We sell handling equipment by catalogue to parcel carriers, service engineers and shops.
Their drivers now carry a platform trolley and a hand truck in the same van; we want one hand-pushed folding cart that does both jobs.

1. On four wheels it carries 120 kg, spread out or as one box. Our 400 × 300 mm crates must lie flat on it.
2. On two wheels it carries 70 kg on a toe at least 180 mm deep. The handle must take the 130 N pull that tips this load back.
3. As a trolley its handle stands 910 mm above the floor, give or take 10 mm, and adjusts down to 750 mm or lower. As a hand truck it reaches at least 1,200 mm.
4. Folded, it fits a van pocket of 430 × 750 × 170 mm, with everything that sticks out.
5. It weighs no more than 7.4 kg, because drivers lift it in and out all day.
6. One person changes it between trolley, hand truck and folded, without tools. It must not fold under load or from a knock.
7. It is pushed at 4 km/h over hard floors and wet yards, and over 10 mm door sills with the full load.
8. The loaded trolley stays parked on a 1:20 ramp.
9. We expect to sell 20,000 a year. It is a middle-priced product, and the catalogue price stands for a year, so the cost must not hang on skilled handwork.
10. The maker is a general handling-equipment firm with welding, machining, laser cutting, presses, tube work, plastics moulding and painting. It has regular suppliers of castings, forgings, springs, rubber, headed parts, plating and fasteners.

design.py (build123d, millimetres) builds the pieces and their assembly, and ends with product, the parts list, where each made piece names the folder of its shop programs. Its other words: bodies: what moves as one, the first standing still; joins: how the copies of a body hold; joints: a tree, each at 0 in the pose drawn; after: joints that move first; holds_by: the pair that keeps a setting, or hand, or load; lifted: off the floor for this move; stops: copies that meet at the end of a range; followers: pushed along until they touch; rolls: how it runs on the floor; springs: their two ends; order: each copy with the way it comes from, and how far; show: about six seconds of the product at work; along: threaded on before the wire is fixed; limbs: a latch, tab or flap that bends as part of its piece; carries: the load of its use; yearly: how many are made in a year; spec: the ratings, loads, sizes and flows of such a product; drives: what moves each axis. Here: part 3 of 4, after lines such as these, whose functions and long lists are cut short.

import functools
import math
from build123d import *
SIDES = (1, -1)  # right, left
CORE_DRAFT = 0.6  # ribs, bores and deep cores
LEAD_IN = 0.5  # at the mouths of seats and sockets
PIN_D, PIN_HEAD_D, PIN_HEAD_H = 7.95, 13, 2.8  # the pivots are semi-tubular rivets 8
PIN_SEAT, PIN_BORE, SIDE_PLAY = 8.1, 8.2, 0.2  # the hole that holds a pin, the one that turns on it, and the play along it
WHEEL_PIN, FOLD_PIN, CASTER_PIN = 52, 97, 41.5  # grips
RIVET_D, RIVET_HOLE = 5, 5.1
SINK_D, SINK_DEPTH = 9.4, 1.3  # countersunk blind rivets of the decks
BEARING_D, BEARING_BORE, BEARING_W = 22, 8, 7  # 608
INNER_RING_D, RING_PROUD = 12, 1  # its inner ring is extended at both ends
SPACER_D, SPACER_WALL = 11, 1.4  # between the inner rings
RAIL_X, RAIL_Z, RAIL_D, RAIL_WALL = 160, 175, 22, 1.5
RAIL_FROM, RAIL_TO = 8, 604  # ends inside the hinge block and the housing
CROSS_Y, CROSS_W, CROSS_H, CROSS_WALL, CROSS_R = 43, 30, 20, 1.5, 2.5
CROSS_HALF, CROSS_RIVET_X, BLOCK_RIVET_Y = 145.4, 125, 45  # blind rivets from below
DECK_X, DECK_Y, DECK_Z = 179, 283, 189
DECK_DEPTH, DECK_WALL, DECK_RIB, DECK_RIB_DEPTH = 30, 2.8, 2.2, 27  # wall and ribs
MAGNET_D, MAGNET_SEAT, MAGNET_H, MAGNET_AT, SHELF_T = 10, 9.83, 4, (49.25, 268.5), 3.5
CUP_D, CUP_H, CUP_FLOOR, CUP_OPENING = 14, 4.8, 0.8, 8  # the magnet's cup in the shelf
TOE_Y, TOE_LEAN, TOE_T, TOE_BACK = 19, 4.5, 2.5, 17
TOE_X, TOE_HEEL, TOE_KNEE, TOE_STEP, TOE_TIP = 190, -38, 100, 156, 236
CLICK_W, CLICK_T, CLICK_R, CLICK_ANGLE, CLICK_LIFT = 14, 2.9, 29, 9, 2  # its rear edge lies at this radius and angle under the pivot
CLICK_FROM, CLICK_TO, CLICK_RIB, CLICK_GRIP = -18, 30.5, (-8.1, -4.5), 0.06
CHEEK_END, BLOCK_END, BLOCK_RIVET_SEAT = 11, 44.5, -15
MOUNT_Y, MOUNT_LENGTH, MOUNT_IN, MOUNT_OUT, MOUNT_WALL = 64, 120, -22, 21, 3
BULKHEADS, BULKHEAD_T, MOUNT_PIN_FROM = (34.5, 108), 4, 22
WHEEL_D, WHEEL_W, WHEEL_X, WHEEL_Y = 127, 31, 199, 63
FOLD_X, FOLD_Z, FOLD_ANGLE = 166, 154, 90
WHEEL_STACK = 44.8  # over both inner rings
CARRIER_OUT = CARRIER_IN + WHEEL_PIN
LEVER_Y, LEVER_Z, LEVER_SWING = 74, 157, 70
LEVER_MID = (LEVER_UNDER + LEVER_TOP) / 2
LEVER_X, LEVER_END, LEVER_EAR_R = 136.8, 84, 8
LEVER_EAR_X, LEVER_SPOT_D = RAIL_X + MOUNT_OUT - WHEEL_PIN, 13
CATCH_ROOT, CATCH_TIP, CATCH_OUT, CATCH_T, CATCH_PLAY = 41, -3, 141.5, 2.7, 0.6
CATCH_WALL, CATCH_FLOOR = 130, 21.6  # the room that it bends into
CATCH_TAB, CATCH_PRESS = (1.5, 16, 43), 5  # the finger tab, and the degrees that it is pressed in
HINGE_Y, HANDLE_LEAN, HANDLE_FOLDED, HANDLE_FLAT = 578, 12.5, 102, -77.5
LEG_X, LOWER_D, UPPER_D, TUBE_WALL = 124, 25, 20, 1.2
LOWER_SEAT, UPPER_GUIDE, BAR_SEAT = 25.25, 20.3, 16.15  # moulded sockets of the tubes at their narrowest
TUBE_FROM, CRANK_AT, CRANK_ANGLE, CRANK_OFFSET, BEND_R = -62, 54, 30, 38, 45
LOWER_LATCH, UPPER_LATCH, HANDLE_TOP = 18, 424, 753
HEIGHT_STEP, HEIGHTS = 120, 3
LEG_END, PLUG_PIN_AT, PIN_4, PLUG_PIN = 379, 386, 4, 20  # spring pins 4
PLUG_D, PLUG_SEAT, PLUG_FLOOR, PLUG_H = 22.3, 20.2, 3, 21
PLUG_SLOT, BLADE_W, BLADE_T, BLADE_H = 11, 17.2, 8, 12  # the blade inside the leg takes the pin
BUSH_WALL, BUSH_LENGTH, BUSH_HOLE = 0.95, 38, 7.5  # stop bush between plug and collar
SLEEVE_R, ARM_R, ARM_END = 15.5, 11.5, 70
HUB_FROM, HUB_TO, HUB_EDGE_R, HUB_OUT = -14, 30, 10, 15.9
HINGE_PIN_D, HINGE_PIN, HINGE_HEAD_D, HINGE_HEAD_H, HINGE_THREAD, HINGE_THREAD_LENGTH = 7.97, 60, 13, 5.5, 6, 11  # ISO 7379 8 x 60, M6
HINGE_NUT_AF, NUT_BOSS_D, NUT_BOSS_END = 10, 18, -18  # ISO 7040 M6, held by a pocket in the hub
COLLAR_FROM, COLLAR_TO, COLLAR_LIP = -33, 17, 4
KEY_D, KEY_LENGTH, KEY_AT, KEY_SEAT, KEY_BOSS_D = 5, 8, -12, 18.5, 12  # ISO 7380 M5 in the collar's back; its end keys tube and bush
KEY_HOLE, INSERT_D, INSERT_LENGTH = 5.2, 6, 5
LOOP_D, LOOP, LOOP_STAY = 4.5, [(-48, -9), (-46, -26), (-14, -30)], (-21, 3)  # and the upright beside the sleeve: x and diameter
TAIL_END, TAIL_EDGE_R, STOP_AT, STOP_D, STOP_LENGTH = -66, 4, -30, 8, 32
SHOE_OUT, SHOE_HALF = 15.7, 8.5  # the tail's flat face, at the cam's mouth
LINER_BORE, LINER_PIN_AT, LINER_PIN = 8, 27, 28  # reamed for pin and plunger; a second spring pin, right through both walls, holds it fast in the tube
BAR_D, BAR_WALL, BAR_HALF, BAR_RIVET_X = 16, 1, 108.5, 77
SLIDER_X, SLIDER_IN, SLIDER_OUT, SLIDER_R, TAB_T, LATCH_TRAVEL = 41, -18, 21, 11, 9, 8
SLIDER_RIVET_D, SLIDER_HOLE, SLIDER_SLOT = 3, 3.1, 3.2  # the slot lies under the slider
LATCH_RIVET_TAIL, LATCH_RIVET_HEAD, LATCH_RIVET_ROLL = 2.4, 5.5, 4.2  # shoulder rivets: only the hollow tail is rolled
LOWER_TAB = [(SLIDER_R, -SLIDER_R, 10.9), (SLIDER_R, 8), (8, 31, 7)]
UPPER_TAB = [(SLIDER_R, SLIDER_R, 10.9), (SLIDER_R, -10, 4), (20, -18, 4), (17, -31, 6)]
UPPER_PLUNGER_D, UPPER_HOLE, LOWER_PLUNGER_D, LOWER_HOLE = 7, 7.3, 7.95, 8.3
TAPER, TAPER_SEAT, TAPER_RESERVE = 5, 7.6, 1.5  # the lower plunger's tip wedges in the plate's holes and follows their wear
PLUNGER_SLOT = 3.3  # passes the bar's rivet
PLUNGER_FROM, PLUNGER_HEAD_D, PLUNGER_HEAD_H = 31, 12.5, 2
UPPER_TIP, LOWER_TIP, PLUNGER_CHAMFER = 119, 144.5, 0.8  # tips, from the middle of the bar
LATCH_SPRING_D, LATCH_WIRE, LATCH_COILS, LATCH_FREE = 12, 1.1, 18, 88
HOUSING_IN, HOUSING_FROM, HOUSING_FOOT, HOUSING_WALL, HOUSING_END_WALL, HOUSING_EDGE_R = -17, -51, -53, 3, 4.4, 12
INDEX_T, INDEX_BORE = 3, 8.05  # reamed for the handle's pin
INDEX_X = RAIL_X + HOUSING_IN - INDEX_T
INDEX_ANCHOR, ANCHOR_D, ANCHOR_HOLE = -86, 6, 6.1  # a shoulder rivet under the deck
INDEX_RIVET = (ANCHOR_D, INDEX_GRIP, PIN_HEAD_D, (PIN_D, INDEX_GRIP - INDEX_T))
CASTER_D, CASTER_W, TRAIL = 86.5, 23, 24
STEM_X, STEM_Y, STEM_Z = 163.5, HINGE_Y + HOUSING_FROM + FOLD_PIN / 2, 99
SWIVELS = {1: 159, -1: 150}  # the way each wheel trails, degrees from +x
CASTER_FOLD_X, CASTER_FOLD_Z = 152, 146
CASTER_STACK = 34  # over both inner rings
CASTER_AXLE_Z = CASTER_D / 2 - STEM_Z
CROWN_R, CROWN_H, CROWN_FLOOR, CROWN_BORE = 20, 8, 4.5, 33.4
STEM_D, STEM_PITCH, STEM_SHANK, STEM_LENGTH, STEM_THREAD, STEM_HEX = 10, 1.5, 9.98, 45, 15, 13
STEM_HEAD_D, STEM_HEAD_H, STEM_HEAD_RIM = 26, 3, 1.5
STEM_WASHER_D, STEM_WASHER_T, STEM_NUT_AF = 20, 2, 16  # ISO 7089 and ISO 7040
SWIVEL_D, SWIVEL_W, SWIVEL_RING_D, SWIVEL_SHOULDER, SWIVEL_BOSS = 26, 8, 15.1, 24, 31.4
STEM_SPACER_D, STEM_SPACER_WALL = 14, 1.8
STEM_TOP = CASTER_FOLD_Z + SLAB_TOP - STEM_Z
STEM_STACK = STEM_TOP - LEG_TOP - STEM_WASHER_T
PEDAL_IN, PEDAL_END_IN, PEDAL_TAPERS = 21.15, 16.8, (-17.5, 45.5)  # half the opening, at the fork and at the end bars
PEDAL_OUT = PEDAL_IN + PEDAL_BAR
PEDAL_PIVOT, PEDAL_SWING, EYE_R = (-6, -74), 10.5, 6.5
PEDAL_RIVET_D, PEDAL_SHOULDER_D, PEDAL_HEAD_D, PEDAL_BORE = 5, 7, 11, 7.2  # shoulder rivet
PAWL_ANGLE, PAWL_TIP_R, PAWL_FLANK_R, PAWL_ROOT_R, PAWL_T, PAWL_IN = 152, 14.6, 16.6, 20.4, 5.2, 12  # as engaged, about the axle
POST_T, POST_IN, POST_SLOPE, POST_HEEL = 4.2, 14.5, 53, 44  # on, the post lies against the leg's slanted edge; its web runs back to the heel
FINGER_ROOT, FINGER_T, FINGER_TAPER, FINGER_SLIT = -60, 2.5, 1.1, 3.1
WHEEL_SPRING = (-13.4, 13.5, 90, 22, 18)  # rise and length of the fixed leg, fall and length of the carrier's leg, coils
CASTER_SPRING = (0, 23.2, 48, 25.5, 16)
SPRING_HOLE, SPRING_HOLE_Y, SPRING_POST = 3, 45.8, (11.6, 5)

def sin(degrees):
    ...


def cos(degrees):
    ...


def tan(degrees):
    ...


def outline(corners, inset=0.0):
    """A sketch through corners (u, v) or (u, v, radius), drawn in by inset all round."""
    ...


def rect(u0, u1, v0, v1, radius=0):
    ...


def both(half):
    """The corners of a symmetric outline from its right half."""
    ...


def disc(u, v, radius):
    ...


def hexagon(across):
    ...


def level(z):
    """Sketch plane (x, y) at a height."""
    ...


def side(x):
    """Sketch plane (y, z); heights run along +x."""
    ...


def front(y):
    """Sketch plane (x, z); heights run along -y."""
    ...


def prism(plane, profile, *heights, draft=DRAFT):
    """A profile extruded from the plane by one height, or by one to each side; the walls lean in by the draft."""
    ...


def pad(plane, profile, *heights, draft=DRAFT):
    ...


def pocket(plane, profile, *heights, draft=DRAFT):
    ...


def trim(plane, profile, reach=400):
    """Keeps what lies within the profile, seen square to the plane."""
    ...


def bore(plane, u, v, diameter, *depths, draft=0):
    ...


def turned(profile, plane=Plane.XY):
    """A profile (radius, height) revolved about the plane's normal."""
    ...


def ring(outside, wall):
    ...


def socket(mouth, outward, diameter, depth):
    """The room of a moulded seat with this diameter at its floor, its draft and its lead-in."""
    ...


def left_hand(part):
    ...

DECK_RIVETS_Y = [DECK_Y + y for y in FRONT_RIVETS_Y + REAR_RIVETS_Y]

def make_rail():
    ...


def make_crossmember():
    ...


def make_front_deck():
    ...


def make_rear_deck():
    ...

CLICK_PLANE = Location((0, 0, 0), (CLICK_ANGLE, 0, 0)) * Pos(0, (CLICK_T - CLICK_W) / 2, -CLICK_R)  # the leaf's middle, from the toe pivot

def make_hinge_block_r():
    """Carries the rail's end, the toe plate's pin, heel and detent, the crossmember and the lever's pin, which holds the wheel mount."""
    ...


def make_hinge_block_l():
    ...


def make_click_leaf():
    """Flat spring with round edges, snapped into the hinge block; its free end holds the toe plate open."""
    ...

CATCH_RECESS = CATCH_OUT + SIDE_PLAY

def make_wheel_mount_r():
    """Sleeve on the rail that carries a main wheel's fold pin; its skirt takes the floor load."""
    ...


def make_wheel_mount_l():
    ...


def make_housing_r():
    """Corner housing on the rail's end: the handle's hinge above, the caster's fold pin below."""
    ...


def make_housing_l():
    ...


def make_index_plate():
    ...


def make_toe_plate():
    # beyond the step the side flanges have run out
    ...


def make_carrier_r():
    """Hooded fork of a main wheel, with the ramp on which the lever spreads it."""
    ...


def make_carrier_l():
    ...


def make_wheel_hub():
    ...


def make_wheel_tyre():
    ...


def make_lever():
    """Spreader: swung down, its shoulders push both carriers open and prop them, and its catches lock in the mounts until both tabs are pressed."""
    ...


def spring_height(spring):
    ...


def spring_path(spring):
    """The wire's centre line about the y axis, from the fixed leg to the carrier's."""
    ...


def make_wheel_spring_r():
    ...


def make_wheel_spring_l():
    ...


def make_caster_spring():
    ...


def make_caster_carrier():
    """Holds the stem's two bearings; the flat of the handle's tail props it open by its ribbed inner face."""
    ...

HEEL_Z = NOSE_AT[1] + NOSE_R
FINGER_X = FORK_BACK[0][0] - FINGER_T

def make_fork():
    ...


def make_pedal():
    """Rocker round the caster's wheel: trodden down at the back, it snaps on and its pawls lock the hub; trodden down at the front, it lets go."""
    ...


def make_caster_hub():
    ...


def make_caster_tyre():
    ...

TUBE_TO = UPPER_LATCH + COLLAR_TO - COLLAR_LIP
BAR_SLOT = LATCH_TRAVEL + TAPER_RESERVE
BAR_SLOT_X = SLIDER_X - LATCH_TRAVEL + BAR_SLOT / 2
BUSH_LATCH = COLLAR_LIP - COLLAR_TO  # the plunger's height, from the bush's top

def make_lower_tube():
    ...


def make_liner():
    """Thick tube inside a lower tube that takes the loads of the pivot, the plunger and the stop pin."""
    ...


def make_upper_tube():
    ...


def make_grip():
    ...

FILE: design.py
def make_plug():
    """Pinned into a leg's end by its blade; its two shoes guide the leg in the lower tube and stop it on the bush."""
    r, inside, blade = PLUG_D / 2, PLUG_SEAT / 2, BLADE_T / 2
    with BuildPart() as plug:
        add(turned([(0, -PLUG_FLOOR), (r - 1, -PLUG_FLOOR), (r - 0.2, -PLUG_FLOOR + 1), (r, PLUG_H - PLUG_FLOOR),
                    (inside + 0.18, PLUG_H - PLUG_FLOOR), (inside, 0), (0, 0)]))
        pocket(level(0), rect(-PLUG_D, PLUG_D, -PLUG_SLOT / 2, PLUG_SLOT / 2), PLUG_H, draft=-CORE_DRAFT)
        pad(level(0), rect(-BLADE_W / 2, BLADE_W / 2, -blade, blade, blade - 0.1), BLADE_H, draft=CORE_DRAFT)
        chamfer(plug.edges().filter_by_position(Axis.Z, BLADE_H - 0.1, BLADE_H + 0.1), LEAD_IN)
        pocket(level(-PLUG_FLOOR), rect(2.5 - BLADE_W / 2, BLADE_W / 2 - 2.5, 2.2 - blade, blade - 2.2, 1.5), PLUG_FLOOR + 3)
        bore(side(-PLUG_D), 0, PLUG_PIN_AT - LEG_END, PIN_4 + 0.1, 2 * PLUG_D)
    return plug.part


def make_stop_bush():
    """Lies between the two tubes under the collar's lip, and takes the plug all round when the bow is drawn out."""
    with BuildPart() as bush:
        pad(level(0), ring(PLUG_D, BUSH_WALL), -BUSH_LENGTH, draft=0)
        bore(side(-PLUG_D), 0, BUSH_LATCH, BUSH_HOLE, 2 * PLUG_D)
        bore(front(0), 0, BUSH_LATCH + KEY_AT, KEY_HOLE, -PLUG_D)
    return bush.part


def make_tail_cam():
    """Shoe on the handle's tail that pushes a caster's carrier open and props it with its flat."""
    mouth, r = HUB_FROM - 0.5, SLEEVE_R
    half = [(SHOE_OUT, SHOE_HALF, TAIL_EDGE_R + 1), (7, r, 10), (-r, r, r - 0.5)]
    with BuildPart() as cam:
        pad(level(mouth), half + [(x, -y, radius) for x, y, radius in reversed(half)], TAIL_END - mouth, draft=CORE_DRAFT)
        fillet(cam.edges().group_by(Axis.Z)[0], TAIL_EDGE_R)
        add(socket((0, 0, mouth), (0, 0, 1), LOWER_SEAT, mouth - TUBE_FROM), mode=Mode.SUBTRACT)
        bore(side(-LOWER_D), 0, STOP_AT, STOP_D + 0.1, 2 * LOWER_D)
    return cam.part

def bar_arm(z):
    """The arm of a hub or collar that takes the end of a latch bar."""
    return prism(side(ARM_END - LEG_X), disc(0, z, ARM_R), LEG_X - ARM_END - SLEEVE_R + 6, draft=0)


def bar_socket(z):
    return socket((ARM_END - LEG_X, 0, z), (-1, 0, 0), BAR_SEAT, BAR_HALF - ARM_END)


def hub_bores():
    """The tube's bore through a hub, widening to both ends from between its cross holes; notches at its top take the ends of the liner's pin."""
    upper, lower = (socket((0, 0, end), (0, 0, s), LOWER_SEAT, abs(end - LOWER_LATCH / 2)) for end, s in ((HUB_TO, 1), (HUB_FROM, -1)))
    half, r, floor = LINER_PIN / 2 + SIDE_PLAY, PIN_4 / 2 + SIDE_PLAY, LINER_PIN_AT - PIN_4 / 2 - SIDE_PLAY
    return [upper + prism(level(floor), rect(-half, half, -r, r), HUB_TO + LEAD_IN - floor, draft=-CORE_DRAFT), lower]


def nut_pocket():
    """Keeps the hinge pin's nut from turning; it is open to the tube, which the nut bears on."""
    return prism(side(NUT_BOSS_END), hexagon(HINGE_NUT_AF + 0.3), -NUT_BOSS_END - 10, draft=CORE_DRAFT)


def collar_bores():
    """The guide of the upper leg, and the socket of the lower tube under it."""
    return [socket((0, 0, COLLAR_TO), (0, 0, 1), UPPER_GUIDE, COLLAR_LIP),
            socket((0, 0, COLLAR_FROM), (0, 0, -1), LOWER_SEAT, COLLAR_TO - COLLAR_LIP - COLLAR_FROM)]


def make_hub_r():
    """Joins a lower tube to the lower latch bar at the hinge."""
    with BuildPart() as hub:
        pad(front(0), rect(-SLEEVE_R, HUB_OUT, HUB_FROM, HUB_TO), SLEEVE_R, -SLEEVE_R)
        fillet([e for e in hub.edges().filter_by(Axis.Z) if abs(e.center().Y) > 1], HUB_EDGE_R)
        add(bar_arm(LOWER_LATCH))
        pad(side(NUT_BOSS_END), disc(0, 0, NUT_BOSS_D / 2), -NUT_BOSS_END - 10, draft=0)
        add([bar_socket(LOWER_LATCH), nut_pocket()], mode=Mode.SUBTRACT)
        add(hub_bores(), mode=Mode.SUBTRACT)
        bore(side(0), 0, 0, PIN_BORE, LOWER_D)
        bore(side(-LOWER_D), 0, LOWER_LATCH, LOWER_HOLE, 2 * LOWER_D)
        bore(front(LOWER_D), BAR_RIVET_X - LEG_X, LOWER_LATCH, SLIDER_HOLE, 2 * LOWER_D)
    return hub.part


def make_hub_l():
    return left_hand(make_hub_r())


def make_collar_r():
    """Joins a lower tube's top to the upper latch bar and guides the leg; the loop takes a strap."""
    with BuildPart() as collar:
        pad(level(COLLAR_FROM), disc(0, 0, SLEEVE_R), COLLAR_TO - COLLAR_FROM, draft=0)
        add(bar_arm(0))
        pad(front(0), rect(SLEEVE_R - 1, SLEEVE_R + 2.5, COLLAR_FROM + 0.5, COLLAR_TO - 0.5), 1.5, -1.5)
        pad(front(SLEEVE_R - 3), disc(0, KEY_AT, KEY_BOSS_D / 2), SLEEVE_R - 3 - KEY_SEAT)
        with BuildLine(Plane.XZ) as loop:
            FilletPolyline(*LOOP, radius=5)
        sweep(Plane(loop.wire() @ 0, z_dir=loop.wire() % 0) * disc(0, 0, LOOP_D / 2))
        pad(level(LOOP[0][1]), disc(LOOP_STAY[0], 0, LOOP_STAY[1] / 2), LOOP[2][1] - LOOP[0][1] + 1, draft=0)
        add(bar_socket(0), mode=Mode.SUBTRACT)
        add(collar_bores(), mode=Mode.SUBTRACT)
        bore(side(-LOWER_D), 0, 0, UPPER_HOLE, LOWER_D)
        bore(front(0), 0, KEY_AT, KEY_HOLE, -LOWER_D)
        bore(front(KEY_SEAT), 0, KEY_AT, INSERT_D, INSERT_LENGTH)
        bore(front(LOWER_D), BAR_RIVET_X - LEG_X, 0, SLIDER_HOLE, 2 * LOWER_D)
    return collar.part


def make_collar_l():
    return left_hand(make_collar_r())


def make_latch_bar():
    """The inner ends of its slots stop the sliders; a rivet right through holds each end in its socket."""
    with BuildPart() as bar:
        pad(side(-BAR_HALF), ring(BAR_D, BAR_WALL), 2 * BAR_HALF, draft=0)
        with BuildSketch(Plane.XZ):
            with GridLocations(2 * BAR_SLOT_X, 0, 2, 1):
                SlotCenterToCenter(BAR_SLOT, SLIDER_SLOT)
        extrude(amount=BAR_D, both=True, mode=Mode.SUBTRACT)
        for s in SIDES:
            bore(front(BAR_D), s * BAR_RIVET_X, 0, SLIDER_HOLE, 2 * BAR_D)
    return bar.part


def slider(tab):
    parting = SLIDER_IN + TAB_T
    with BuildPart() as sleeve:
        pad(side(parting), both(tab), -TAB_T)
        pad(side(parting), disc(0, 0, SLIDER_R), SLIDER_OUT - parting, draft=CORE_DRAFT)
        hollow = outline(both(tab), 2.5) - disc(0, 0, SLIDER_R)
        pocket(side(SLIDER_IN), hollow.faces().sort_by(SortBy.AREA)[-1], TAB_T - 2.5)
        bore(side(parting), 0, 0, BAR_D + 0.4, SLIDER_OUT - parting, -TAB_T, draft=-CORE_DRAFT)
        bore(front(BAR_D), 0, 0, SLIDER_HOLE, 2 * BAR_D)
    return sleeve.part


def make_lower_slider():
    return slider(LOWER_TAB)


def make_upper_slider():
    return slider(UPPER_TAB)


def plunger_profile(lower):
    """Corners (radius, length from the head); the lower plunger's tip is a taper that fills the index plate's hole."""
    r, length = (LOWER_PLUNGER_D / 2, LOWER_TIP - PLUNGER_FROM) if lower else (UPPER_PLUNGER_D / 2, UPPER_TIP - PLUNGER_FROM)
    corners = [(0, 0), (PLUNGER_HEAD_D / 2, 0), (PLUNGER_HEAD_D / 2, PLUNGER_HEAD_H), (r, PLUNGER_HEAD_H)]
    if lower:
        start = INDEX_X - PLUNGER_FROM - (r - TAPER_SEAT / 2) / tan(TAPER)
        corners.append((r, start))
        r -= (length - PLUNGER_CHAMFER - start) * tan(TAPER)
    return corners + [(r, length - PLUNGER_CHAMFER), (r - PLUNGER_CHAMFER, length), (0, length)]


def plunger_slot(lower):
    """Middle and length of the slot round the bar's rivet; its inner end stops the upper plunger."""
    first = BAR_RIVET_X - PLUNGER_FROM + (-TAPER_RESERVE if lower else (PLUNGER_SLOT - SLIDER_RIVET_D) / 2)
    last = BAR_RIVET_X - PLUNGER_FROM + LATCH_TRAVEL + 0.5
    return (first + last) / 2, last - first


def plunger(lower):
    """Headed rod along +x; the latch spring presses on its head."""
    middle, length = plunger_slot(lower)
    with BuildPart() as rod:
        add(turned(plunger_profile(lower), side(0)))
        bore(front(BAR_D), SLIDER_X - PLUNGER_FROM, 0, SLIDER_HOLE, 2 * BAR_D)
        with BuildSketch(Plane.XZ):
            with Locations((middle, 0)):
                SlotCenterToCenter(length, PLUNGER_SLOT)
        extrude(amount=BAR_D, both=True, mode=Mode.SUBTRACT)
    return rod.part


def make_lower_plunger():
    return plunger(True)


def make_upper_plunger():
    return plunger(False)


def make_latch_spring():
    with BuildPart() as spring:
        pad(level(0), ring(LATCH_SPRING_D, LATCH_WIRE), 2 * PLUNGER_FROM, draft=0)
    return spring.part


# ---------------------------------------------------------------- pins, spacers and bought parts

def revolved(profile):
    with BuildPart() as part:
        revolve(Plane.XZ * outline(profile), Axis.Z)
    return part.part


def rivet_profile(d, grip, head_d=PIN_HEAD_D, shoulder=None):
    """Corners of a semi-tubular rivet as set: its hollow, its tail rolled over behind the grip, and the rest; a shoulder is (diameter, length)."""
    r, head, high, roll = d / 2, head_d / 2, PIN_HEAD_H * head_d / PIN_HEAD_D, 0.22 * d
    neck = [(r, -shoulder[1]), (shoulder[0] / 2, -shoulder[1]), (shoulder[0] / 2, 0)] if shoulder else [(r, 0)]
    return ([(0, 0.5 * d - grip), (r - roll, 0.4 * d - grip)],
            [(r - roll, -grip - roll, 0.6 * roll), (r + roll, -grip - roll, 0.6 * roll), (r + roll, -grip), (r, -grip)],
            [*neck, (head, 0), (head, 0.35 * high), (0.7 * head, high, 0.4 * head), (0, high)])


def tubular_rivet(*sizes):
    hollow, tail, rest = rivet_profile(*sizes)
    return revolved(hollow + tail + rest)


def make_wheel_pin():
    return tubular_rivet(PIN_D, WHEEL_PIN)


def make_fold_pin():
    return tubular_rivet(PIN_D, FOLD_PIN)


def make_caster_pin():
    return tubular_rivet(PIN_D, CASTER_PIN)


def make_index_pin():
    """Its shoulder passes through the rail, and its tail clamps the index plate to the shoulder."""
    return tubular_rivet(*INDEX_RIVET)


def make_pedal_rivet():
    """The pedal turns on its shoulder, and its tail clamps the fork's leg to the shoulder."""
    head, leg = PEDAL_OUT + SIDE_PLAY, CASTER_STACK / 2 + SIDE_PLAY / 2 + (CASTER_AXLE_Z - PEDAL_PIVOT[1]) * tan(CORE_DRAFT)
    return tubular_rivet(PEDAL_RIVET_D, head - leg, PEDAL_HEAD_D, (PEDAL_SHOULDER_D, head - CASTER_PIN / 2))


def socket_screw(profile, key, depth):
    top = profile[-1][1]
    with BuildPart() as screw:
        add(turned(profile))
        pocket(level(top), hexagon(key), -depth, draft=0)
    return screw.part


def make_handle_pin():
    """ISO 7379 shoulder screw."""
    r, thread, head, end = HINGE_PIN_D / 2, HINGE_THREAD / 2, HINGE_HEAD_D / 2, -HINGE_PIN - HINGE_THREAD_LENGTH
    return socket_screw([(0, end), (thread - 0.6, end), (thread, end + 0.6), (thread, -HINGE_PIN), (r - 0.3, -HINGE_PIN), (r, 0.3 - HINGE_PIN), (r, 0),
                         (head, 0), (head, HINGE_HEAD_H - 0.6), (head - 0.6, HINGE_HEAD_H), (0, HINGE_HEAD_H)], 4, 3.3)


def make_key_screw():
    """ISO 7380 button head."""
    r = KEY_D / 2
    return socket_screw([(0, -KEY_LENGTH), (r - 0.6, -KEY_LENGTH), (r, 0.6 - KEY_LENGTH), (r, 0), (4.75, 0), (4.75, 0.4), (4.3, 1.1), (1.9, 2.75), (0, 2.75)], 3, 1.6)


def make_insert():
    return revolved(rect(KEY_D / 2, INSERT_D / 2, -INSERT_LENGTH, 0))


def stem_profile(shoulder, r, tip):
    """Corners (radius, height) of the kingpin, with the radii of its shoulder, its shank and its threaded end."""
    head, thread = STEM_HEAD_D / 2, STEM_THREAD - STEM_LENGTH
    return [(0, STEM_HEAD_H), (head - 5, STEM_HEAD_H), (head, STEM_HEAD_RIM), (head, 0.3), (head - 0.3, 0), (shoulder, 0), (shoulder, -CROWN_FLOOR), (r, -CROWN_FLOOR),
            (r, thread + 2), (tip, thread), (tip, 1 - STEM_LENGTH), (STEM_D / 2 - 1, -STEM_LENGTH), (0, -STEM_LENGTH)]


def make_stem_bolt():
    """Kingpin with a low head, which leaves the tyre its room; the hexagon keeps it from turning in the fork."""
    with BuildPart() as bolt:
        add(turned(stem_profile(STEM_SHANK / 2 + 0.5, STEM_SHANK / 2, STEM_D / 2)))
        pad(level(0), hexagon(STEM_HEX), -CROWN_FLOOR, draft=0)
    return bolt.part


def lock_nut(thread, across, body, height):
    """ISO 7040: a hexagon with chamfered corners, and the collar of its nylon ring."""
    r, flat, corner = thread / 2, across / 2, across / 2 / cos(30)
    bevel = 0.8 * (corner - flat)
    with BuildPart() as nut:
        add(turned([(r, 0), (flat, 0), (corner, bevel), (corner, body - bevel), (flat, body), (0.94 * flat, body), (0.8 * flat, height), (r, height)]))
        trim(level(0), hexagon(across + 0.001))
    return nut.part


def make_hinge_nut():
    return lock_nut(HINGE_THREAD, HINGE_NUT_AF, 5.2, 7)


def make_stem_nut():
    return lock_nut(STEM_D, STEM_NUT_AF, 8.4, 11.4)


def make_stem_washer():
    return revolved(rect(STEM_D / 2 + 0.25, STEM_WASHER_D / 2, 0, STEM_WASHER_T))


def spacer(diameter, wall, length):
    with BuildPart() as tube:
        pad(level(-length / 2), ring(diameter, wall), length, draft=0)
    return tube.part


WHEEL_SPACER, CASTER_SPACER = ((SPACER_D, SPACER_WALL, stack - 2 * (BEARING_W + 2 * RING_PROUD)) for stack in (WHEEL_STACK, CASTER_STACK))
STEM_SPACER = (STEM_SPACER_D, STEM_SPACER_WALL, STEM_STACK - 2 * SWIVEL_W)


def make_wheel_spacer():
    return spacer(*WHEEL_SPACER)


def make_caster_spacer():
    return spacer(*CASTER_SPACER)


def make_stem_spacer():
    return spacer(*STEM_SPACER)


def outer_ring(diameter, width, inner):
    """With the bearing's balls and seals."""
    r, seal, w = diameter / 2, diameter / 2 - 1.5, width / 2
    half = [(inner / 2 + 0.03, w - 0.5), (seal, w - 0.5), (seal, w), (r - 0.3, w), (r, w - 0.3)]
    return revolved(half + [(x, -z) for x, z in reversed(half)])


def make_inner_ring():
    w = BEARING_W / 2 + RING_PROUD
    return revolved(rect(BEARING_BORE / 2, INNER_RING_D / 2, -w, w, 0.3))


def make_outer_ring():
    return outer_ring(BEARING_D, BEARING_W, INNER_RING_D)


def make_swivel_inner_ring():
    return revolved(rect(STEM_D / 2, SWIVEL_RING_D / 2, -SWIVEL_W / 2, SWIVEL_W / 2))


def make_swivel_outer_ring():
    return outer_ring(SWIVEL_D, SWIVEL_W, SWIVEL_RING_D)


def latch_rivet(grip):
    """Shoulder rivet as set. The shoulder is the latch's sliding pin and a little longer than the grip, so the rolled tail neither swells it nor squeezes the nylon."""
    r, head, roll, end = SLIDER_RIVET_D / 2, LATCH_RIVET_HEAD / 2, LATCH_RIVET_ROLL / 2, -grip - SIDE_PLAY / 2
    hollow = LATCH_RIVET_TAIL / 2 - 0.45
    return revolved([(0, end + 0.5), (hollow, end + 0.2), (hollow, end - 0.6, 0.4), (roll, end - 0.6, 0.4), (roll, end), (r, end), (r, 0),
                     (head, 0), (head, 0.4), (0.7 * head, 1.3, 0.4 * head), (0, 1.3)])


def make_slider_rivet():
    return latch_rivet(2 * SLIDER_R)


def make_bar_rivet():
    return latch_rivet(2 * ARM_R)


def blind_rivet(head, grip):
    """As set: the head's profile from its mandrel hole outward, then the shank and the bulge behind the grip."""
    r = RIVET_D / 2
    return revolved([*head, (r, -grip - 0.3), (r + 1, -grip - 0.7), (r + 1, -grip - 2.5), (r, -grip - 3.5), (head[0][0], -grip - 3.5)])


def make_deck_rivet():
    """ISO 15980, countersunk."""
    return blind_rivet([(1.3, 0), (SINK_D / 2 - 0.05, 0), (RIVET_D / 2, -SINK_DEPTH)], DECK_Z - RAIL_Z - RAIL_D / 2 + RAIL_WALL)


def make_block_rivet():
    """ISO 15979, domed."""
    return blind_rivet([(1.3, 1.6), (3.5, 1.2), (5, 0.3), (5, 0), (RIVET_D / 2, 0)], -BLOCK_RIVET_SEAT - RAIL_D / 2 + RAIL_WALL)


def spring_pin(d, length):
    """DIN 1481 as fitted; over 6 mm only the leading end is chamfered. Its slit isn't drawn."""
    first = [(d / 2, 0)] if d > 6 else [(0.4 * d, 0), (d / 2, 0.2 * d)]
    return revolved([(0.3 * d, 0), *first, (d / 2, length - 0.2 * d), (0.4 * d, length), (0.3 * d, length)])


def make_magnet():
    return revolved(rect(0, MAGNET_D / 2, 0, MAGNET_H))


# ---------------------------------------------------------------- places

TOE_PLATE = Location((0, TOE_Y, RAIL_Z), (90 + TOE_LEAN, 0, 0))
CLICK = Pos(0, TOE_Y, RAIL_Z) * CLICK_PLANE
LEVER_DOWN = Location((0, LEVER_Y, LEVER_Z), (-LEVER_SWING, 0, 0))
HANDLE = Location((0, HINGE_Y, RAIL_Z), (-HANDLE_LEAN, 0, 0))
UPPER = HANDLE * Pos(0, CRANK_OFFSET, 0)
BARS = (HANDLE * Pos(0, 0, LOWER_LATCH), UPPER * Pos(0, 0, UPPER_LATCH))
SPRING_Y = WHEEL_Y + SPRING_HOLE_Y + spring_height(WHEEL_SPRING) / 2


def outward(s):
    """Turns a piece's z across the cart, to side s."""
    return Rot(Y=90 * s)


def handed(s):
    """Turns a symmetric piece round for the left side."""
    return Rot(Z=90 - 90 * s)


def swivel(s):
    return Location((s * STEM_X, STEM_Y, STEM_Z), (0, 0, SWIVELS[s]))


def main_axle(s):
    return Pos(s * WHEEL_X, WHEEL_Y, WHEEL_D / 2) * outward(s)


def caster_axle(s):
    return swivel(s) * Pos(TRAIL, 0, CASTER_AXLE_Z) * Rot(X=90)


def stem(s):
    return swivel(s) * Pos(0, 0, STEM_TOP - STEM_STACK / 2)


# Where each pin's head lies, right then left
WHEEL_PINS = ([Pos(s * (FOLD_X + CARRIER_OUT), WHEEL_Y, WHEEL_D / 2) * outward(s) for s in SIDES]  # axles
              + [Pos(s * TOE_X, TOE_Y, RAIL_Z) * outward(s) for s in SIDES]  # toe plate
              + [Pos(s * LEVER_EAR_X, LEVER_Y, LEVER_Z) * outward(-s) for s in SIDES])  # lever
HANDLE_PINS = [HANDLE * Pos(s * (RAIL_X + RAIL_D / 2 + SIDE_PLAY), 0, 0) * outward(s) for s in SIDES]
FOLD_PINS = ([Pos(s * FOLD_X, MOUNT_Y + MOUNT_PIN_FROM + FOLD_PIN, FOLD_Z) * Rot(X=-90) for s in SIDES]  # main wheels
             + [Pos(s * CASTER_FOLD_X, HINGE_Y + HOUSING_FROM, CASTER_FOLD_Z) * Rot(X=90) for s in SIDES])  # casters
CASTER_PINS = [caster_axle(s) * Rot(X=90 - 90 * s) * Pos(0, 0, CASTER_PIN / 2) for s in SIDES]  # folded, their heads face the magnets
INDEX_PINS = [Pos(s * (RAIL_X + RAIL_D / 2), HINGE_Y + INDEX_ANCHOR, RAIL_Z) * outward(s) for s in SIDES]
BEARINGS = [axle(s) * Pos(0, 0, end * (stack / 2 - RING_PROUD - BEARING_W / 2))
            for axle, stack in ((main_axle, WHEEL_STACK), (caster_axle, CASTER_STACK)) for s in SIDES for end in SIDES]
SWIVEL_BEARINGS = [stem(s) * Pos(0, 0, end * (STEM_STACK - SWIVEL_W) / 2) for s in SIDES for end in SIDES]
KEY_SCREWS = [BARS[1] * Pos(s * LEG_X, KEY_SEAT, KEY_AT) * Rot(X=-90) for s in SIDES]
BLOCK_RIVETS = [Pos(s * x, y, RAIL_Z + z) * Rot(X=180)
                for x, y, z in ((RAIL_X, BLOCK_RIVET_Y, BLOCK_RIVET_SEAT), (CROSS_RIVET_X, CROSS_Y, -CROSS_H / 2)) for s in SIDES]
PEDAL_RIVETS = [swivel(s) * Pos(PEDAL_PIVOT[0], e * (PEDAL_OUT + SIDE_PLAY), PEDAL_PIVOT[1]) * Rot(X=-90 * e) for s in SIDES for e in SIDES]

if __name__ == "__main__":
    rail, index_plate, lower_tube, liner, latch_bar = make_rail(), make_index_plate(), make_lower_tube(), make_liner(), make_latch_bar()
    wheel_hub, wheel_tyre, caster_hub, caster_tyre = make_wheel_hub(), make_wheel_tyre(), make_caster_hub(), make_caster_tyre()
    caster_carrier, fork, pedal, tail_cam, plug = make_caster_carrier(), make_fork(), make_pedal(), make_tail_cam(), make_plug()
    lower_slider, upper_slider, lower_plunger, upper_plunger = make_lower_slider(), make_upper_slider(), make_lower_plunger(), make_upper_plunger()
    caster_spring, latch_spring, click_leaf, stop_bush = make_caster_spring(), make_latch_spring(), make_click_leaf(), make_stop_bush()
    wheel_pin, handle_pin, fold_pin, caster_pin, index_pin = make_wheel_pin(), make_handle_pin(), make_fold_pin(), make_caster_pin(), make_index_pin()
    wheel_spacer, caster_spacer, stem_spacer = make_wheel_spacer(), make_caster_spacer(), make_stem_spacer()
    wheel_inner, wheel_outer, swivel_inner, swivel_outer = make_inner_ring(), make_outer_ring(), make_swivel_inner_ring(), make_swivel_outer_ring()
    stem_bolt, stem_washer, stem_nut, hinge_nut = make_stem_bolt(), make_stem_washer(), make_stem_nut(), make_hinge_nut()
    deck_rivet, block_rivet, pedal_rivet = make_deck_rivet(), make_block_rivet(), make_pedal_rivet()
    slider_rivet, bar_rivet = make_slider_rivet(), make_bar_rivet()
    stop_pin, plug_pin, liner_pin = spring_pin(STOP_D, STOP_LENGTH), spring_pin(PIN_4, PLUG_PIN), spring_pin(PIN_4, LINER_PIN)
    key_screw, insert, magnet = make_key_screw(), make_insert(), make_magnet()

    assembly = Compound(children=[
        *[Location((s * RAIL_X, RAIL_FROM, RAIL_Z)) * rail for s in SIDES],  # Rail
        Location((0, CROSS_Y, RAIL_Z)) * make_crossmember(),  # Crossmember-1
        Location((0, DECK_Y, DECK_Z)) * make_front_deck(),  # Front deck-1
        Location((0, DECK_Y, DECK_Z)) * make_rear_deck(),  # Rear deck-1
        Location((RAIL_X, TOE_Y, RAIL_Z)) * make_hinge_block_r(),  # Hinge block R-1
        Location((-RAIL_X, TOE_Y, RAIL_Z)) * make_hinge_block_l(),  # Hinge block L-1
        Location((RAIL_X, MOUNT_Y, RAIL_Z)) * make_wheel_mount_r(),  # Wheel mount R-1
        Location((-RAIL_X, MOUNT_Y, RAIL_Z)) * make_wheel_mount_l(),  # Wheel mount L-1
        Location((RAIL_X, HINGE_Y, RAIL_Z)) * make_housing_r(),  # Housing R-1
        Location((-RAIL_X, HINGE_Y, RAIL_Z)) * make_housing_l(),  # Housing L-1
        *[Location(side(x)) * Pos(HINGE_Y, RAIL_Z) * index_plate for x in (INDEX_X, -INDEX_X - INDEX_T)],  # Index plate
        TOE_PLATE * make_toe_plate(),  # Toe plate-1
        *[CLICK * Pos(s * RAIL_X, 0, 0) * handed(s) * click_leaf for s in SIDES],  # Click leaf
        LEVER_DOWN * make_lever(),  # Lever-1
        Location((FOLD_X, WHEEL_Y, FOLD_Z)) * make_carrier_r(),  # Carrier R-1
        Location((-FOLD_X, WHEEL_Y, FOLD_Z)) * make_carrier_l(),  # Carrier L-1
        Location((FOLD_X, SPRING_Y, FOLD_Z)) * make_wheel_spring_r(),  # Wheel spring R-1
        Location((-FOLD_X, SPRING_Y, FOLD_Z)) * make_wheel_spring_l(),  # Wheel spring L-1
        *[main_axle(s) * Rot(Z=20) * wheel_hub for s in SIDES],  # Wheel hub
        *[main_axle(s) * wheel_tyre for s in SIDES],  # Wheel tyre
        *[main_axle(s) * wheel_spacer for s in SIDES],  # Wheel spacer
        *[Pos(s * CASTER_FOLD_X, STEM_Y, CASTER_FOLD_Z) * handed(s) * caster_carrier for s in SIDES],  # Caster carrier
        *[Pos(s * CASTER_FOLD_X, STEM_Y, CASTER_FOLD_Z) * handed(s) * caster_spring for s in SIDES],  # Caster spring
        *[stem(s) * stem_spacer for s in SIDES],  # Stem spacer
        *[swivel(s) * fork for s in SIDES],  # Fork
        *[swivel(s) * pedal for s in SIDES],  # Pedal
        *[caster_axle(s) * Rot(Z=PAWL_ANGLE) * caster_hub for s in SIDES],  # Caster hub
        *[caster_axle(s) * caster_tyre for s in SIDES],  # Caster tyre
        *[caster_axle(s) * caster_spacer for s in SIDES],  # Caster spacer
        *[HANDLE * Pos(s * LEG_X, 0, 0) * lower_tube for s in SIDES],  # Lower tube
        *[HANDLE * Pos(s * LEG_X, 0, 0) * liner for s in SIDES],  # Liner
        HANDLE * Pos(LEG_X, 0, 0) * make_hub_r(),  # Hub R-1
        HANDLE * Pos(-LEG_X, 0, 0) * make_hub_l(),  # Hub L-1
        *[HANDLE * Pos(s * LEG_X, 0, 0) * handed(s) * tail_cam for s in SIDES],  # Tail cam
        BARS[1] * Pos(LEG_X, 0, 0) * make_collar_r(),  # Collar R-1
        BARS[1] * Pos(-LEG_X, 0, 0) * make_collar_l(),  # Collar L-1
        *[bar * latch_bar for bar in BARS],  # Latch bar
        *[bar * Pos(-PLUNGER_FROM, 0, 0) * outward(1) * latch_spring for bar in BARS],  # Latch spring
        *[BARS[0] * handed(s) * Pos(SLIDER_X, 0, 0) * lower_slider for s in SIDES],  # Lower slider
        *[BARS[1] * handed(s) * Pos(SLIDER_X, 0, 0) * upper_slider for s in SIDES],  # Upper slider
        *[BARS[0] * handed(s) * Pos(PLUNGER_FROM, 0, 0) * lower_plunger for s in SIDES],  # Lower plunger
        *[BARS[1] * handed(s) * Pos(PLUNGER_FROM, 0, 0) * upper_plunger for s in SIDES],  # Upper plunger
        UPPER * Pos(0, 0, HANDLE_TOP) * make_upper_tube(),  # Upper tube-1
        UPPER * Pos(0, 0, HANDLE_TOP) * make_grip(),  # Grip-1
        *[UPPER * Pos(s * LEG_X, 0, LEG_END) * plug for s in SIDES],  # Plug
        *[UPPER * Pos(s * LEG_X, 0, TUBE_TO) * stop_bush for s in SIDES],  # Stop bush
        *[place * wheel_pin for place in WHEEL_PINS],  # Wheel pin
        *[place * handle_pin for place in HANDLE_PINS],  # Handle pin
        *[place * fold_pin for place in FOLD_PINS],  # Fold pin
        *[place * caster_pin for place in CASTER_PINS],  # Caster pin
        *[place * index_pin for place in INDEX_PINS],  # Index pin
        *[place * Pos(0, 0, -HINGE_PIN) * Rot(X=180) * Rot(Z=30) * hinge_nut for place in HANDLE_PINS],  # Hinge nut
        *[place * wheel_inner for place in BEARINGS],  # Inner ring
        *[place * wheel_outer for place in BEARINGS],  # Outer ring
        *[place * swivel_inner for place in SWIVEL_BEARINGS],  # Swivel inner ring
        *[place * swivel_outer for place in SWIVEL_BEARINGS],  # Swivel outer ring
        *[swivel(s) * Pos(0, 0, -CROWN_H) * Rot(X=180) * stem_bolt for s in SIDES],  # Stem bolt
        *[stem(s) * Pos(0, 0, -STEM_STACK / 2 - STEM_WASHER_T) * stem_washer for s in SIDES],  # Stem washer
        *[stem(s) * Pos(0, 0, STEM_STACK / 2) * stem_nut for s in SIDES],  # Stem nut
        *[place * key_screw for place in KEY_SCREWS],  # Key screw
        *[place * insert for place in KEY_SCREWS],  # Insert
        *[bar * Pos(s * BAR_RIVET_X, -ARM_R, 0) * Rot(X=90) * bar_rivet for bar in BARS for s in SIDES],  # Bar rivet
        *[Pos(s * RAIL_X, y, DECK_Z) * deck_rivet for y in DECK_RIVETS_Y for s in SIDES],  # Deck rivet
        *[place * block_rivet for place in BLOCK_RIVETS],  # Block rivet
        *[bar * Pos(s * SLIDER_X, -SLIDER_R, 0) * Rot(X=90) * slider_rivet for bar in BARS for s in SIDES],  # Slider rivet
        *[place * pedal_rivet for place in PEDAL_RIVETS],  # Pedal rivet
        *[HANDLE * Pos(s * (INDEX_X + INDEX_T - 0.3), 0, STOP_AT) * outward(-s) * stop_pin for s in SIDES],  # Stop pin
        *[UPPER * Pos(s * LEG_X - PLUG_PIN / 2, 0, PLUG_PIN_AT) * outward(1) * plug_pin for s in SIDES],  # Plug pin
        *[HANDLE * Pos(s * LEG_X - LINER_PIN / 2, 0, LINER_PIN_AT) * outward(1) * liner_pin for s in SIDES],  # Liner pin
        *[Pos(s * MAGNET_AT[0], DECK_Y + MAGNET_AT[1], DECK_Z - DECK_DEPTH + CUP_FLOOR) * magnet for s in SIDES],  # Magnet
    ])


# ---------------------------------------------------------------- the product

NYLON, PP, FILLED_PP, ACETAL = "PA6-GF30", "PP", "PP-GF30", "acetal (POM)"
STEEL_TUBE, STRONG_STEEL, INDEX_STEEL = "mild steel S235", "structural steel S355", "steel C45"
PIN_STEEL, SOFT_WIRE = "bolt steel 23MnB4", "cold-heading steel C10C"
BLACK, RUBBER, GREY_RUBBER = "#434447 plastic", "#3a3b3e rubber", "#606162 rubber"
PAINT, GUNMETAL, SILVER = "#48494c paint", "#67696c paint", "#aeb0b3 paint"
BEARING, SWIVEL_BEARING = "ball bearing 608-2RS, inner ring extended to 9 wide", "ball bearing 6000-2RS"


def made(material, finish, *names, **more):
    return {name: {"folder": name.lower().replace(" ", "_"), "material": material, "finish": finish, **more} for name in names}


def bought(name, material="steel", finish="blackened steel", grams=1, **more):
    return {"bought": name, "material": material, "finish": finish, "grams": grams, **more}


def threaded(d, pitch, start, end):
    return [{"male": True, "d": d, "pitch": pitch, "from": [0, 0, -start], "to": [0, 0, -end]}]


def at(place, x=0, y=0, z=0):
    return [round(v, 3) for v in (place * Pos(x, y, z)).position]


def way(place, x=0, y=0, z=0):
    return [round(v, 5) for v in (place * Pos(x, y, z)).position - place.position]


def numbers(name, *counts):
    return [f"{name}-{k}" for k in counts]


def put(copies, direction=None, travel=0, **more):
    return {"put": copies if isinstance(copies, list) else [copies], **({"from": direction, "travel": travel} if direction else {}), **more}


def group(name, *steps):
    return {"group": name, "steps": list(steps)}

UP, DOWN, FORE, AFT = [0, 0, 1], [0, 0, -1], [0, -1, 0], [0, 1, 0]
ALONG, BACK = way(HANDLE, z=1), way(HANDLE, y=1)  # up the handle, and square to it


def against(direction):
    return [-v for v in direction]


def wheel_steps(kind, k, first, axis):
    """A tyre moulded on its hub, then a bearing, the spacer and the other bearing."""
    return [put(f"{kind} hub-{k}"), put(f"{kind} tyre-{k}", in_place="poured"),  # injected round the hub in a mould
            put([f"Outer ring-{first}", f"Inner ring-{first}"], axis, 20), put(f"{kind} spacer-{k}", against(axis), 50),
            put([f"Outer ring-{first + 1}", f"Inner ring-{first + 1}"], against(axis), 20)]


def side_of_cart(s):
    """Bodies, joints and the rest for the right (1) or left (-1) side."""
    k, h, out, inward = (1, "R", [1, 0, 0], [-1, 0, 0]) if s > 0 else (2, "L", [-1, 0, 0], [1, 0, 0])
    main, caster = 2 * k - 1, 2 * k + 3  # first bearing of each pair
    axle = way(caster_axle(s), z=1)
    springs = []
    for name, legs, y, body, fold in ((f"Wheel spring {h}-1", WHEEL_SPRING, 1, "carrier", (FOLD_X, SPRING_Y, FOLD_Z)),
                                      (f"Caster spring-{k}", CASTER_SPRING, s, "caster carrier", (CASTER_FOLD_X, STEM_Y, CASTER_FOLD_Z))):
        first, _, last = spring_path(legs)
        fixed, moving = (at(Pos(s * fold[0], *fold[1:]), s * tip.X, y * tip.Y, tip.Z) for tip in (first @ 0, last @ 1))
        springs.append({"copy": name, "from": ["frame", fixed], "to": [f"{body} {h}", moving]})
    return {
        "bodies": {
            f"carrier {h}": [f"Carrier {h}-1", f"Wheel pin-{k}", f"Wheel spacer-{k}", *numbers("Inner ring", main, main + 1)],
            f"wheel {h}": [f"Wheel hub-{k}", f"Wheel tyre-{k}", *numbers("Outer ring", main, main + 1)],
            f"caster carrier {h}": [f"Caster carrier-{k}", *numbers("Swivel outer ring", main, main + 1)],
            f"fork {h}": [*(f"{name}-{k}" for name in ("Fork", "Stem bolt", "Stem washer", "Stem spacer", "Stem nut", "Caster pin", "Caster spacer")),
                          *numbers("Swivel inner ring", main, main + 1), *numbers("Inner ring", caster, caster + 1), *numbers("Pedal rivet", main, main + 1)],
            f"caster wheel {h}": [f"Caster hub-{k}", f"Caster tyre-{k}", *numbers("Outer ring", caster, caster + 1)],
            f"pedal {h}": [f"Pedal-{k}"],
            f"hinge latch {h}": [f"Lower slider-{k}", f"Lower plunger-{k}", f"Slider rivet-{k}"],
            f"height latch {h}": [f"Upper slider-{k}", f"Upper plunger-{k}", f"Slider rivet-{k + 2}"],
        },
        "joins": [[f"Wheel tyre-{k}", f"Wheel hub-{k}", "overmould"], [f"Caster tyre-{k}", f"Caster hub-{k}", "overmould"],
                  *([f"{name}-{n + e}", f"{seat}-{k}", "press"] for name, n, seat in
                    (("Outer ring", main, "Wheel hub"), ("Outer ring", caster, "Caster hub"), ("Swivel outer ring", main, "Caster carrier")) for e in (0, 1)),
                  [f"Stop pin-{k}", f"Liner-{k}", "press"], [f"Liner pin-{k}", f"Liner-{k}", "press"], [f"Plug pin-{k}", "Upper tube-1", "press"],
                  [f"Magnet-{k}", "Rear deck-1", "press"], [f"Click leaf-{k}", f"Hinge block {h}-1", "snap"], [f"Insert-{k}", f"Collar {h}-1", "press"],
                  [f"Wheel pin-{k}", f"Carrier {h}-1", "stake"], [f"Wheel pin-{k + 2}", f"Hinge block {h}-1", "stake"],
                  [f"Wheel pin-{k + 4}", f"Wheel mount {h}-1", "stake"], [f"Fold pin-{k}", f"Wheel mount {h}-1", "stake"],
                  [f"Fold pin-{k + 2}", f"Housing {h}-1", "stake"], [f"Caster pin-{k}", f"Fork-{k}", "stake"], [f"Index pin-{k}", f"Index plate-{k}", "stake"],
                  *([f"Pedal rivet-{main + e}", f"Fork-{k}", "stake"] for e in (0, 1)),
                  *([f"Slider rivet-{k + 2 * n}", f"{name} slider-{k}", "stake"] for n, name in enumerate(("Lower", "Upper"))),
                  *([f"Bar rivet-{k + 2 * n}", f"{name} {h}-1", "stake"] for n, name in enumerate(("Hub", "Collar"))),
                  # blind rivets, upset from the front by their mandrels
                  [f"Block rivet-{k}", f"Rail-{k}", "stake"], [f"Block rivet-{k + 2}", f"Hinge block {h}-1", "stake"],
                  *([f"Deck rivet-{k + 2 * n}", f"Rail-{k}", "stake"] for n in range(len(DECK_RIVETS_Y)))],
        "joints": [
            {"name": f"wheel fold {h}", "type": "hinge", "on": "frame", "moves": f"carrier {h}", "at": [s * FOLD_X, SPRING_Y, FOLD_Z], "axis": [0, s, 0],
             "range": [0, FOLD_ANGLE], "lifted": True},
            {"name": f"wheel {h}", "type": "hinge", "on": f"carrier {h}", "moves": f"wheel {h}", "at": at(main_axle(s)), "axis": [1, 0, 0]},
            {"name": f"caster fold {h}", "type": "hinge", "on": "frame", "moves": f"caster carrier {h}", "at": [s * CASTER_FOLD_X, STEM_Y, CASTER_FOLD_Z],
             "axis": [0, s, 0], "range": [0, FOLD_ANGLE], "lifted": True},
            {"name": f"swivel {h}", "type": "hinge", "on": f"caster carrier {h}", "moves": f"fork {h}", "at": at(stem(s)), "axis": UP},
            {"name": f"caster wheel {h}", "type": "hinge", "on": f"fork {h}", "moves": f"caster wheel {h}", "at": at(caster_axle(s)), "axis": axle},
            {"name": f"brake {h}", "type": "hinge", "on": f"fork {h}", "moves": f"pedal {h}", "at": at(swivel(s), PEDAL_PIVOT[0], 0, PEDAL_PIVOT[1]),
             "axis": against(axle), "range": [0, PEDAL_SWING], "holds_by": [f"brake finger {h}", f"Pedal-{k}"]},
            *({"name": f"{name} latch {h}", "type": "slide", "on": "handle", "moves": f"{name} latch {h}", "at": at(bar, s * SLIDER_X),
               "axis": inward, "range": [0, LATCH_TRAVEL]} for name, bar in zip(("hinge", "height"), BARS)),
        ],
        "stops": [{"joint": f"wheel fold {h}", "at": 0, "between": [f"Carrier {h}-1", f"Wheel mount {h}-1"]},
                  {"joint": f"caster fold {h}", "at": 0, "between": [f"Caster carrier-{k}", f"Housing {h}-1"]},
                  {"joint": f"caster fold {h}", "at": FOLD_ANGLE, "between": [f"Caster carrier-{k}", f"Housing {h}-1"]},
                  {"joint": f"brake {h}", "at": 0, "between": [f"Pedal-{k}", f"Fork-{k}"]},
                  {"joint": f"brake {h}", "at": PEDAL_SWING, "between": [f"Pedal-{k}", f"Fork-{k}"]},
                  {"joint": f"hinge latch {h}", "at": 0, "between": [f"Lower plunger-{k}", f"Index plate-{k}"]},
                  {"joint": f"height latch {h}", "at": 0, "between": [f"Upper plunger-{k}", f"Bar rivet-{k + 2}"]},
                  *({"joint": f"{name} latch {h}", "at": LATCH_TRAVEL, "between": [f"Slider rivet-{k + 2 * n}", f"Latch bar-{n + 1}"]}
                    for n, name in enumerate(("hinge", "height")))],
        "limbs": [{"name": f"lever catch {h}", "of": "Lever-1", "at": at(LEVER_DOWN, s * (LEVER_X - CATCH_T / 2), CATCH_ROOT, LEVER_MID),
                   "box": [[min(s * (CATCH_WALL + 2), s * CATCH_RECESS), CATCH_TIP - 1, LEVER_MID - 1], [max(s * (CATCH_WALL + 2), s * CATCH_RECESS), CATCH_ROOT - 1, CATCH_TAB[2] + 1]],
                   "axis": way(LEVER_DOWN, z=-s), "range": [0, CATCH_PRESS]},
                  {"name": f"click {h}", "of": f"Click leaf-{k}", "at": at(CLICK, s * (RAIL_X + CLICK_RIB[1])), "axis": way(CLICK, y=s), "range": [0, 3.5],
                   "box": [[CLICK_RIB[1] + 0.5, -CLICK_W, -CLICK_T], [CLICK_TO + 1, CLICK_W, CLICK_T]]},
                  {"name": f"brake finger {h}", "of": f"Fork-{k}", "at": at(swivel(s), FINGER_X + FINGER_T / 2, 0, FINGER_ROOT), "axis": axle, "range": [0, 4],
                   "box": [[FINGER_X - FINGER_SLIT + 0.4, -PEDAL_IN, HEEL_Z - 15], [FINGER_X + 2 * FINGER_T, PEDAL_IN, FINGER_ROOT - 1]]}],
        "followers": [{"joint": f"wheel fold {h}", "between": [f"Carrier {h}-1", "Lever-1"], "toward": 1},
                      {"joint": f"caster fold {h}", "between": [f"Caster carrier-{k}", f"Tail cam-{k}"], "toward": 1},
                      {"joint": f"click {h}", "between": [f"click {h}", "Toe plate-1"], "toward": -1},
                      {"joint": f"brake finger {h}", "between": [f"brake finger {h}", f"Pedal-{k}"], "toward": -1}],
        "springs": springs,
        "groups": [
            group(f"wheel {h}", *wheel_steps("Wheel", k, main, out)),
            group(f"wheel unit {h}", put(f"Carrier {h}-1"), put(f"@wheel {h}", DOWN, 130), put(f"Wheel pin-{k}", out, 60), put(f"Wheel spring {h}-1", UP, 35),
                  put(f"Wheel mount {h}-1", path=[[4 * s, 0, 0], [0, 0, 50]]), put(f"Fold pin-{k}", AFT, 105)),  # the mount's slot is hooked over the spring's leg
            group(f"caster wheel {h}", *wheel_steps("Caster", k, caster, axle)),
            group(f"fork {h}", put(f"Fork-{k}"), put(f"Stem bolt-{k}", DOWN, 110), put(f"Pedal-{k}", path=[way(swivel(s), -45 * cos(POST_SLOPE), 0, -45 * sin(POST_SLOPE)), [0, 0, -15]]),
                  put(f"Pedal rivet-{main}", against(axle), 15), put(f"Pedal rivet-{main + 1}", axle, 15),
                  put(f"@caster wheel {h}", DOWN, 110), put(f"Caster pin-{k}", way(CASTER_PINS[k - 1], z=1), 50), put(f"Stem washer-{k}", UP, 50)),
            group(f"caster unit {h}", put(f"Caster carrier-{k}"), put([f"Swivel outer ring-{main + 1}", f"Swivel inner ring-{main + 1}"], DOWN, 15),
                  put(f"Stem spacer-{k}", UP, 55), put([f"Swivel outer ring-{main}", f"Swivel inner ring-{main}"], UP, 45),
                  put(f"@fork {h}", DOWN, 50), put(f"Stem nut-{k}", UP, 45),
                  put(f"Caster spring-{k}", UP, 35), put(f"Housing {h}-1", UP, 55), put(f"Fold pin-{k + 2}", FORE, 105)),
            group(f"leg {h}", put(f"Lower tube-{k}"), put(f"Liner-{k}", against(ALONG), 105), put(f"Liner pin-{k}", out, 30),
                  put(f"Hub {h}-1", against(ALONG), 100), put(f"Tail cam-{k}", against(ALONG), 55), put(f"Stop pin-{k}", out, 40)),
            group(f"collar {h}", put(f"Collar {h}-1"), put(f"Insert-{k}", BACK, 10)),
        ],
    }


RIGHT, LEFT = side_of_cart(1), side_of_cart(-1)
X, MINUS_X = [1, 0, 0], [-1, 0, 0]
HINGE_FREE = {f"hinge latch {h}": LATCH_TRAVEL for h in "RL"}
HEIGHT_FREE = {f"height latch {h}": LATCH_TRAVEL for h in "RL"}
LEVER_FREE = {f"lever catch {h}": CATCH_PRESS for h in "RL"}
BRAKES_ON = {f"brake {h}": PEDAL_SWING for h in "RL"}
CASTERS_AHEAD = {"swivel R": 270 - SWIVELS[1], "swivel L": 270 - SWIVELS[-1]}  # both trail toward the toe plate
CASTERS_ASTERN = {joint: angle - 180 for joint, angle in CASTERS_AHEAD.items()}
LOWEST = -HEIGHT_STEP * (HEIGHTS - 1)


def shut(joints):
    return dict.fromkeys(joints, 0)


def latch_steps(n, name):
    """Loads latch bar n with its spring, plungers and sliders."""
    return [put(f"Latch bar-{n}"), put(f"Latch spring-{n}", X, 150), put(f"{name} plunger-1", X, 90), put(f"{name} plunger-2", MINUS_X, 90),
            put(f"{name} slider-1", X, 130), put(f"{name} slider-2", MINUS_X, 130), put(numbers("Slider rivet", 2 * n - 1, 2 * n), against(BACK), 30)]


def retracted(name, n):
    return {f"{piece}-{k + (2 * n - 2 if piece == 'Slider rivet' else 0)}": [-s * LATCH_TRAVEL, 0, 0]
            for piece in (f"{name} slider", f"{name} plunger", "Slider rivet") for k, s in enumerate(SIDES, 1)}


product = {
    "name": "Folding two-wheel and four-wheel cart",
    "yearly": 20000,
    "drives": [],  # the cart is worked by hand: it has no motor, supply or cables
    "pieces": {
        **made(STRONG_STEEL, GUNMETAL, "Rail", "Lower tube"),
        **made(STRONG_STEEL, "blackened steel", "Liner"),
        **made(STEEL_TUBE, GUNMETAL, "Upper tube", "Latch bar"),
        **made(STEEL_TUBE, SILVER, "Crossmember"),
        **made(STRONG_STEEL, PAINT, "Toe plate"),
        **made(INDEX_STEEL, "blackened steel", "Index plate"),
        **made(FILLED_PP, BLACK, "Front deck", "Rear deck"),
        **made(PP, BLACK, "Wheel hub"),
        **made(NYLON, BLACK, "Hinge block R", "Hinge block L", "Wheel mount R", "Wheel mount L", "Housing R", "Housing L", "Carrier R", "Carrier L", "Lever",
               "Caster carrier", "Fork", "Pedal", "Caster hub", "Hub R", "Hub L", "Collar R", "Collar L", "Lower slider", "Upper slider", "Click leaf"),
        **made(ACETAL, BLACK, "Tail cam", "Plug", "Stop bush"),
        **made("TPE", GREY_RUBBER, "Wheel tyre"),
        **made("TPE", RUBBER, "Caster tyre", "Grip"),
        **made("spring steel", "blackened steel", "Wheel spring R", "Wheel spring L", "Caster spring", "Latch spring"),  # phosphated
        **made(PIN_STEEL, "zinc steel", "Lower plunger"),
        **made(PIN_STEEL, "zinc steel", "Stem bolt", threads=threaded(STEM_D, STEM_PITCH, STEM_LENGTH - STEM_THREAD, STEM_LENGTH)),
        **made(SOFT_WIRE, "zinc steel", "Upper plunger"),
        **made(STEEL_TUBE, "zinc steel", "Wheel spacer", "Caster spacer", "Stem spacer"),
        # the black of plates, pins, screws and rivets is a passivated zinc plating
        **made(SOFT_WIRE, "blackened steel", "Fold pin", "Index pin", set=True),
        **{name: bought(f"semi-tubular steel rivet 8, for a grip of {grip:g}", grams=grams, set=True)
           for name, grip, grams in (("Wheel pin", WHEEL_PIN, 23), ("Caster pin", CASTER_PIN, 19))},
        "Pedal rivet": bought(f"semi-tubular shoulder rivet {PEDAL_RIVET_D}, shoulder {PEDAL_SHOULDER_D} x {PEDAL_OUT + SIDE_PLAY - CASTER_PIN / 2:.1f}", grams=3, set=True),
        "Handle pin": bought(f"shoulder screw ISO 7379 8 x {HINGE_PIN}, M{HINGE_THREAD}, class 12.9", grams=31,
                             threads=threaded(HINGE_THREAD, 1, HINGE_PIN, HINGE_PIN + HINGE_THREAD_LENGTH)),
        "Hinge nut": {"bought": f"ISO7040 M{HINGE_THREAD}"},
        "Stem washer": {"bought": f"ISO7089 M{STEM_D}"},
        "Stem nut": {"bought": f"ISO7040 M{STEM_D}"},
        "Key screw": {"bought": f"ISO7380 M{KEY_D}x{KEY_LENGTH}", "finish": "blackened steel"},
        "Insert": {"bought": f"INSERT M{KEY_D}x{INSERT_LENGTH}"},
        "Inner ring": bought(BEARING, "bearing steel 100Cr6", "steel", 4),
        "Outer ring": bought(BEARING, "bearing steel 100Cr6", "steel", 9),
        "Swivel inner ring": bought(SWIVEL_BEARING, "bearing steel 100Cr6", "steel", 5),
        "Swivel outer ring": bought(SWIVEL_BEARING, "bearing steel 100Cr6", "steel", 14),
        **{name: bought(f"semi-tubular shoulder rivet {LATCH_RIVET_TAIL}, shoulder {SLIDER_RIVET_D} x {grip + SIDE_PLAY / 2:g}", grams=1.5, set=True)
           for name, grip in (("Slider rivet", 2 * SLIDER_R), ("Bar rivet", 2 * ARM_R))},
        "Deck rivet": bought(f"countersunk blind rivet ISO 15980 {RIVET_D} x 10", set=True),
        "Block rivet": bought(f"domed blind rivet ISO 15979 {RIVET_D} x 10", grams=2, set=True),
        "Stop pin": bought(f"slotted spring pin DIN 1481 {STOP_D} x {STOP_LENGTH}", "spring steel", grams=7),
        "Plug pin": bought(f"slotted spring pin DIN 1481 {PIN_4} x {PLUG_PIN}", "spring steel"),
        "Liner pin": bought(f"slotted spring pin DIN 1481 {PIN_4} x {LINER_PIN}", "spring steel"),
        "Magnet": {"bought": f"MAGNET {MAGNET_D}x{MAGNET_H}"},
    },
    "bodies": {
        "frame": ["Rail-1", "Rail-2"],
        "toe plate": ["Toe plate-1"],
        "lever": ["Lever-1"],
        "handle": ["Hub R-1", "Hub L-1", "Collar R-1", "Collar L-1", *numbers("Bar rivet", 1, 2, 3, 4),
                   *(f"{name}-{k}" for name in ("Lower tube", "Liner", "Liner pin", "Tail cam", "Stop pin", "Latch bar", "Latch spring", "Stop bush",
                                                "Insert", "Key screw", "Handle pin", "Hinge nut") for k in (1, 2))],
        "bow": ["Upper tube-1", "Grip-1", *numbers("Plug", 1, 2), *numbers("Plug pin", 1, 2)],
        **RIGHT["bodies"], **LEFT["bodies"],
    },
    "joins": [["Grip-1", "Upper tube-1", "overmould"], *RIGHT["joins"], *LEFT["joins"]],
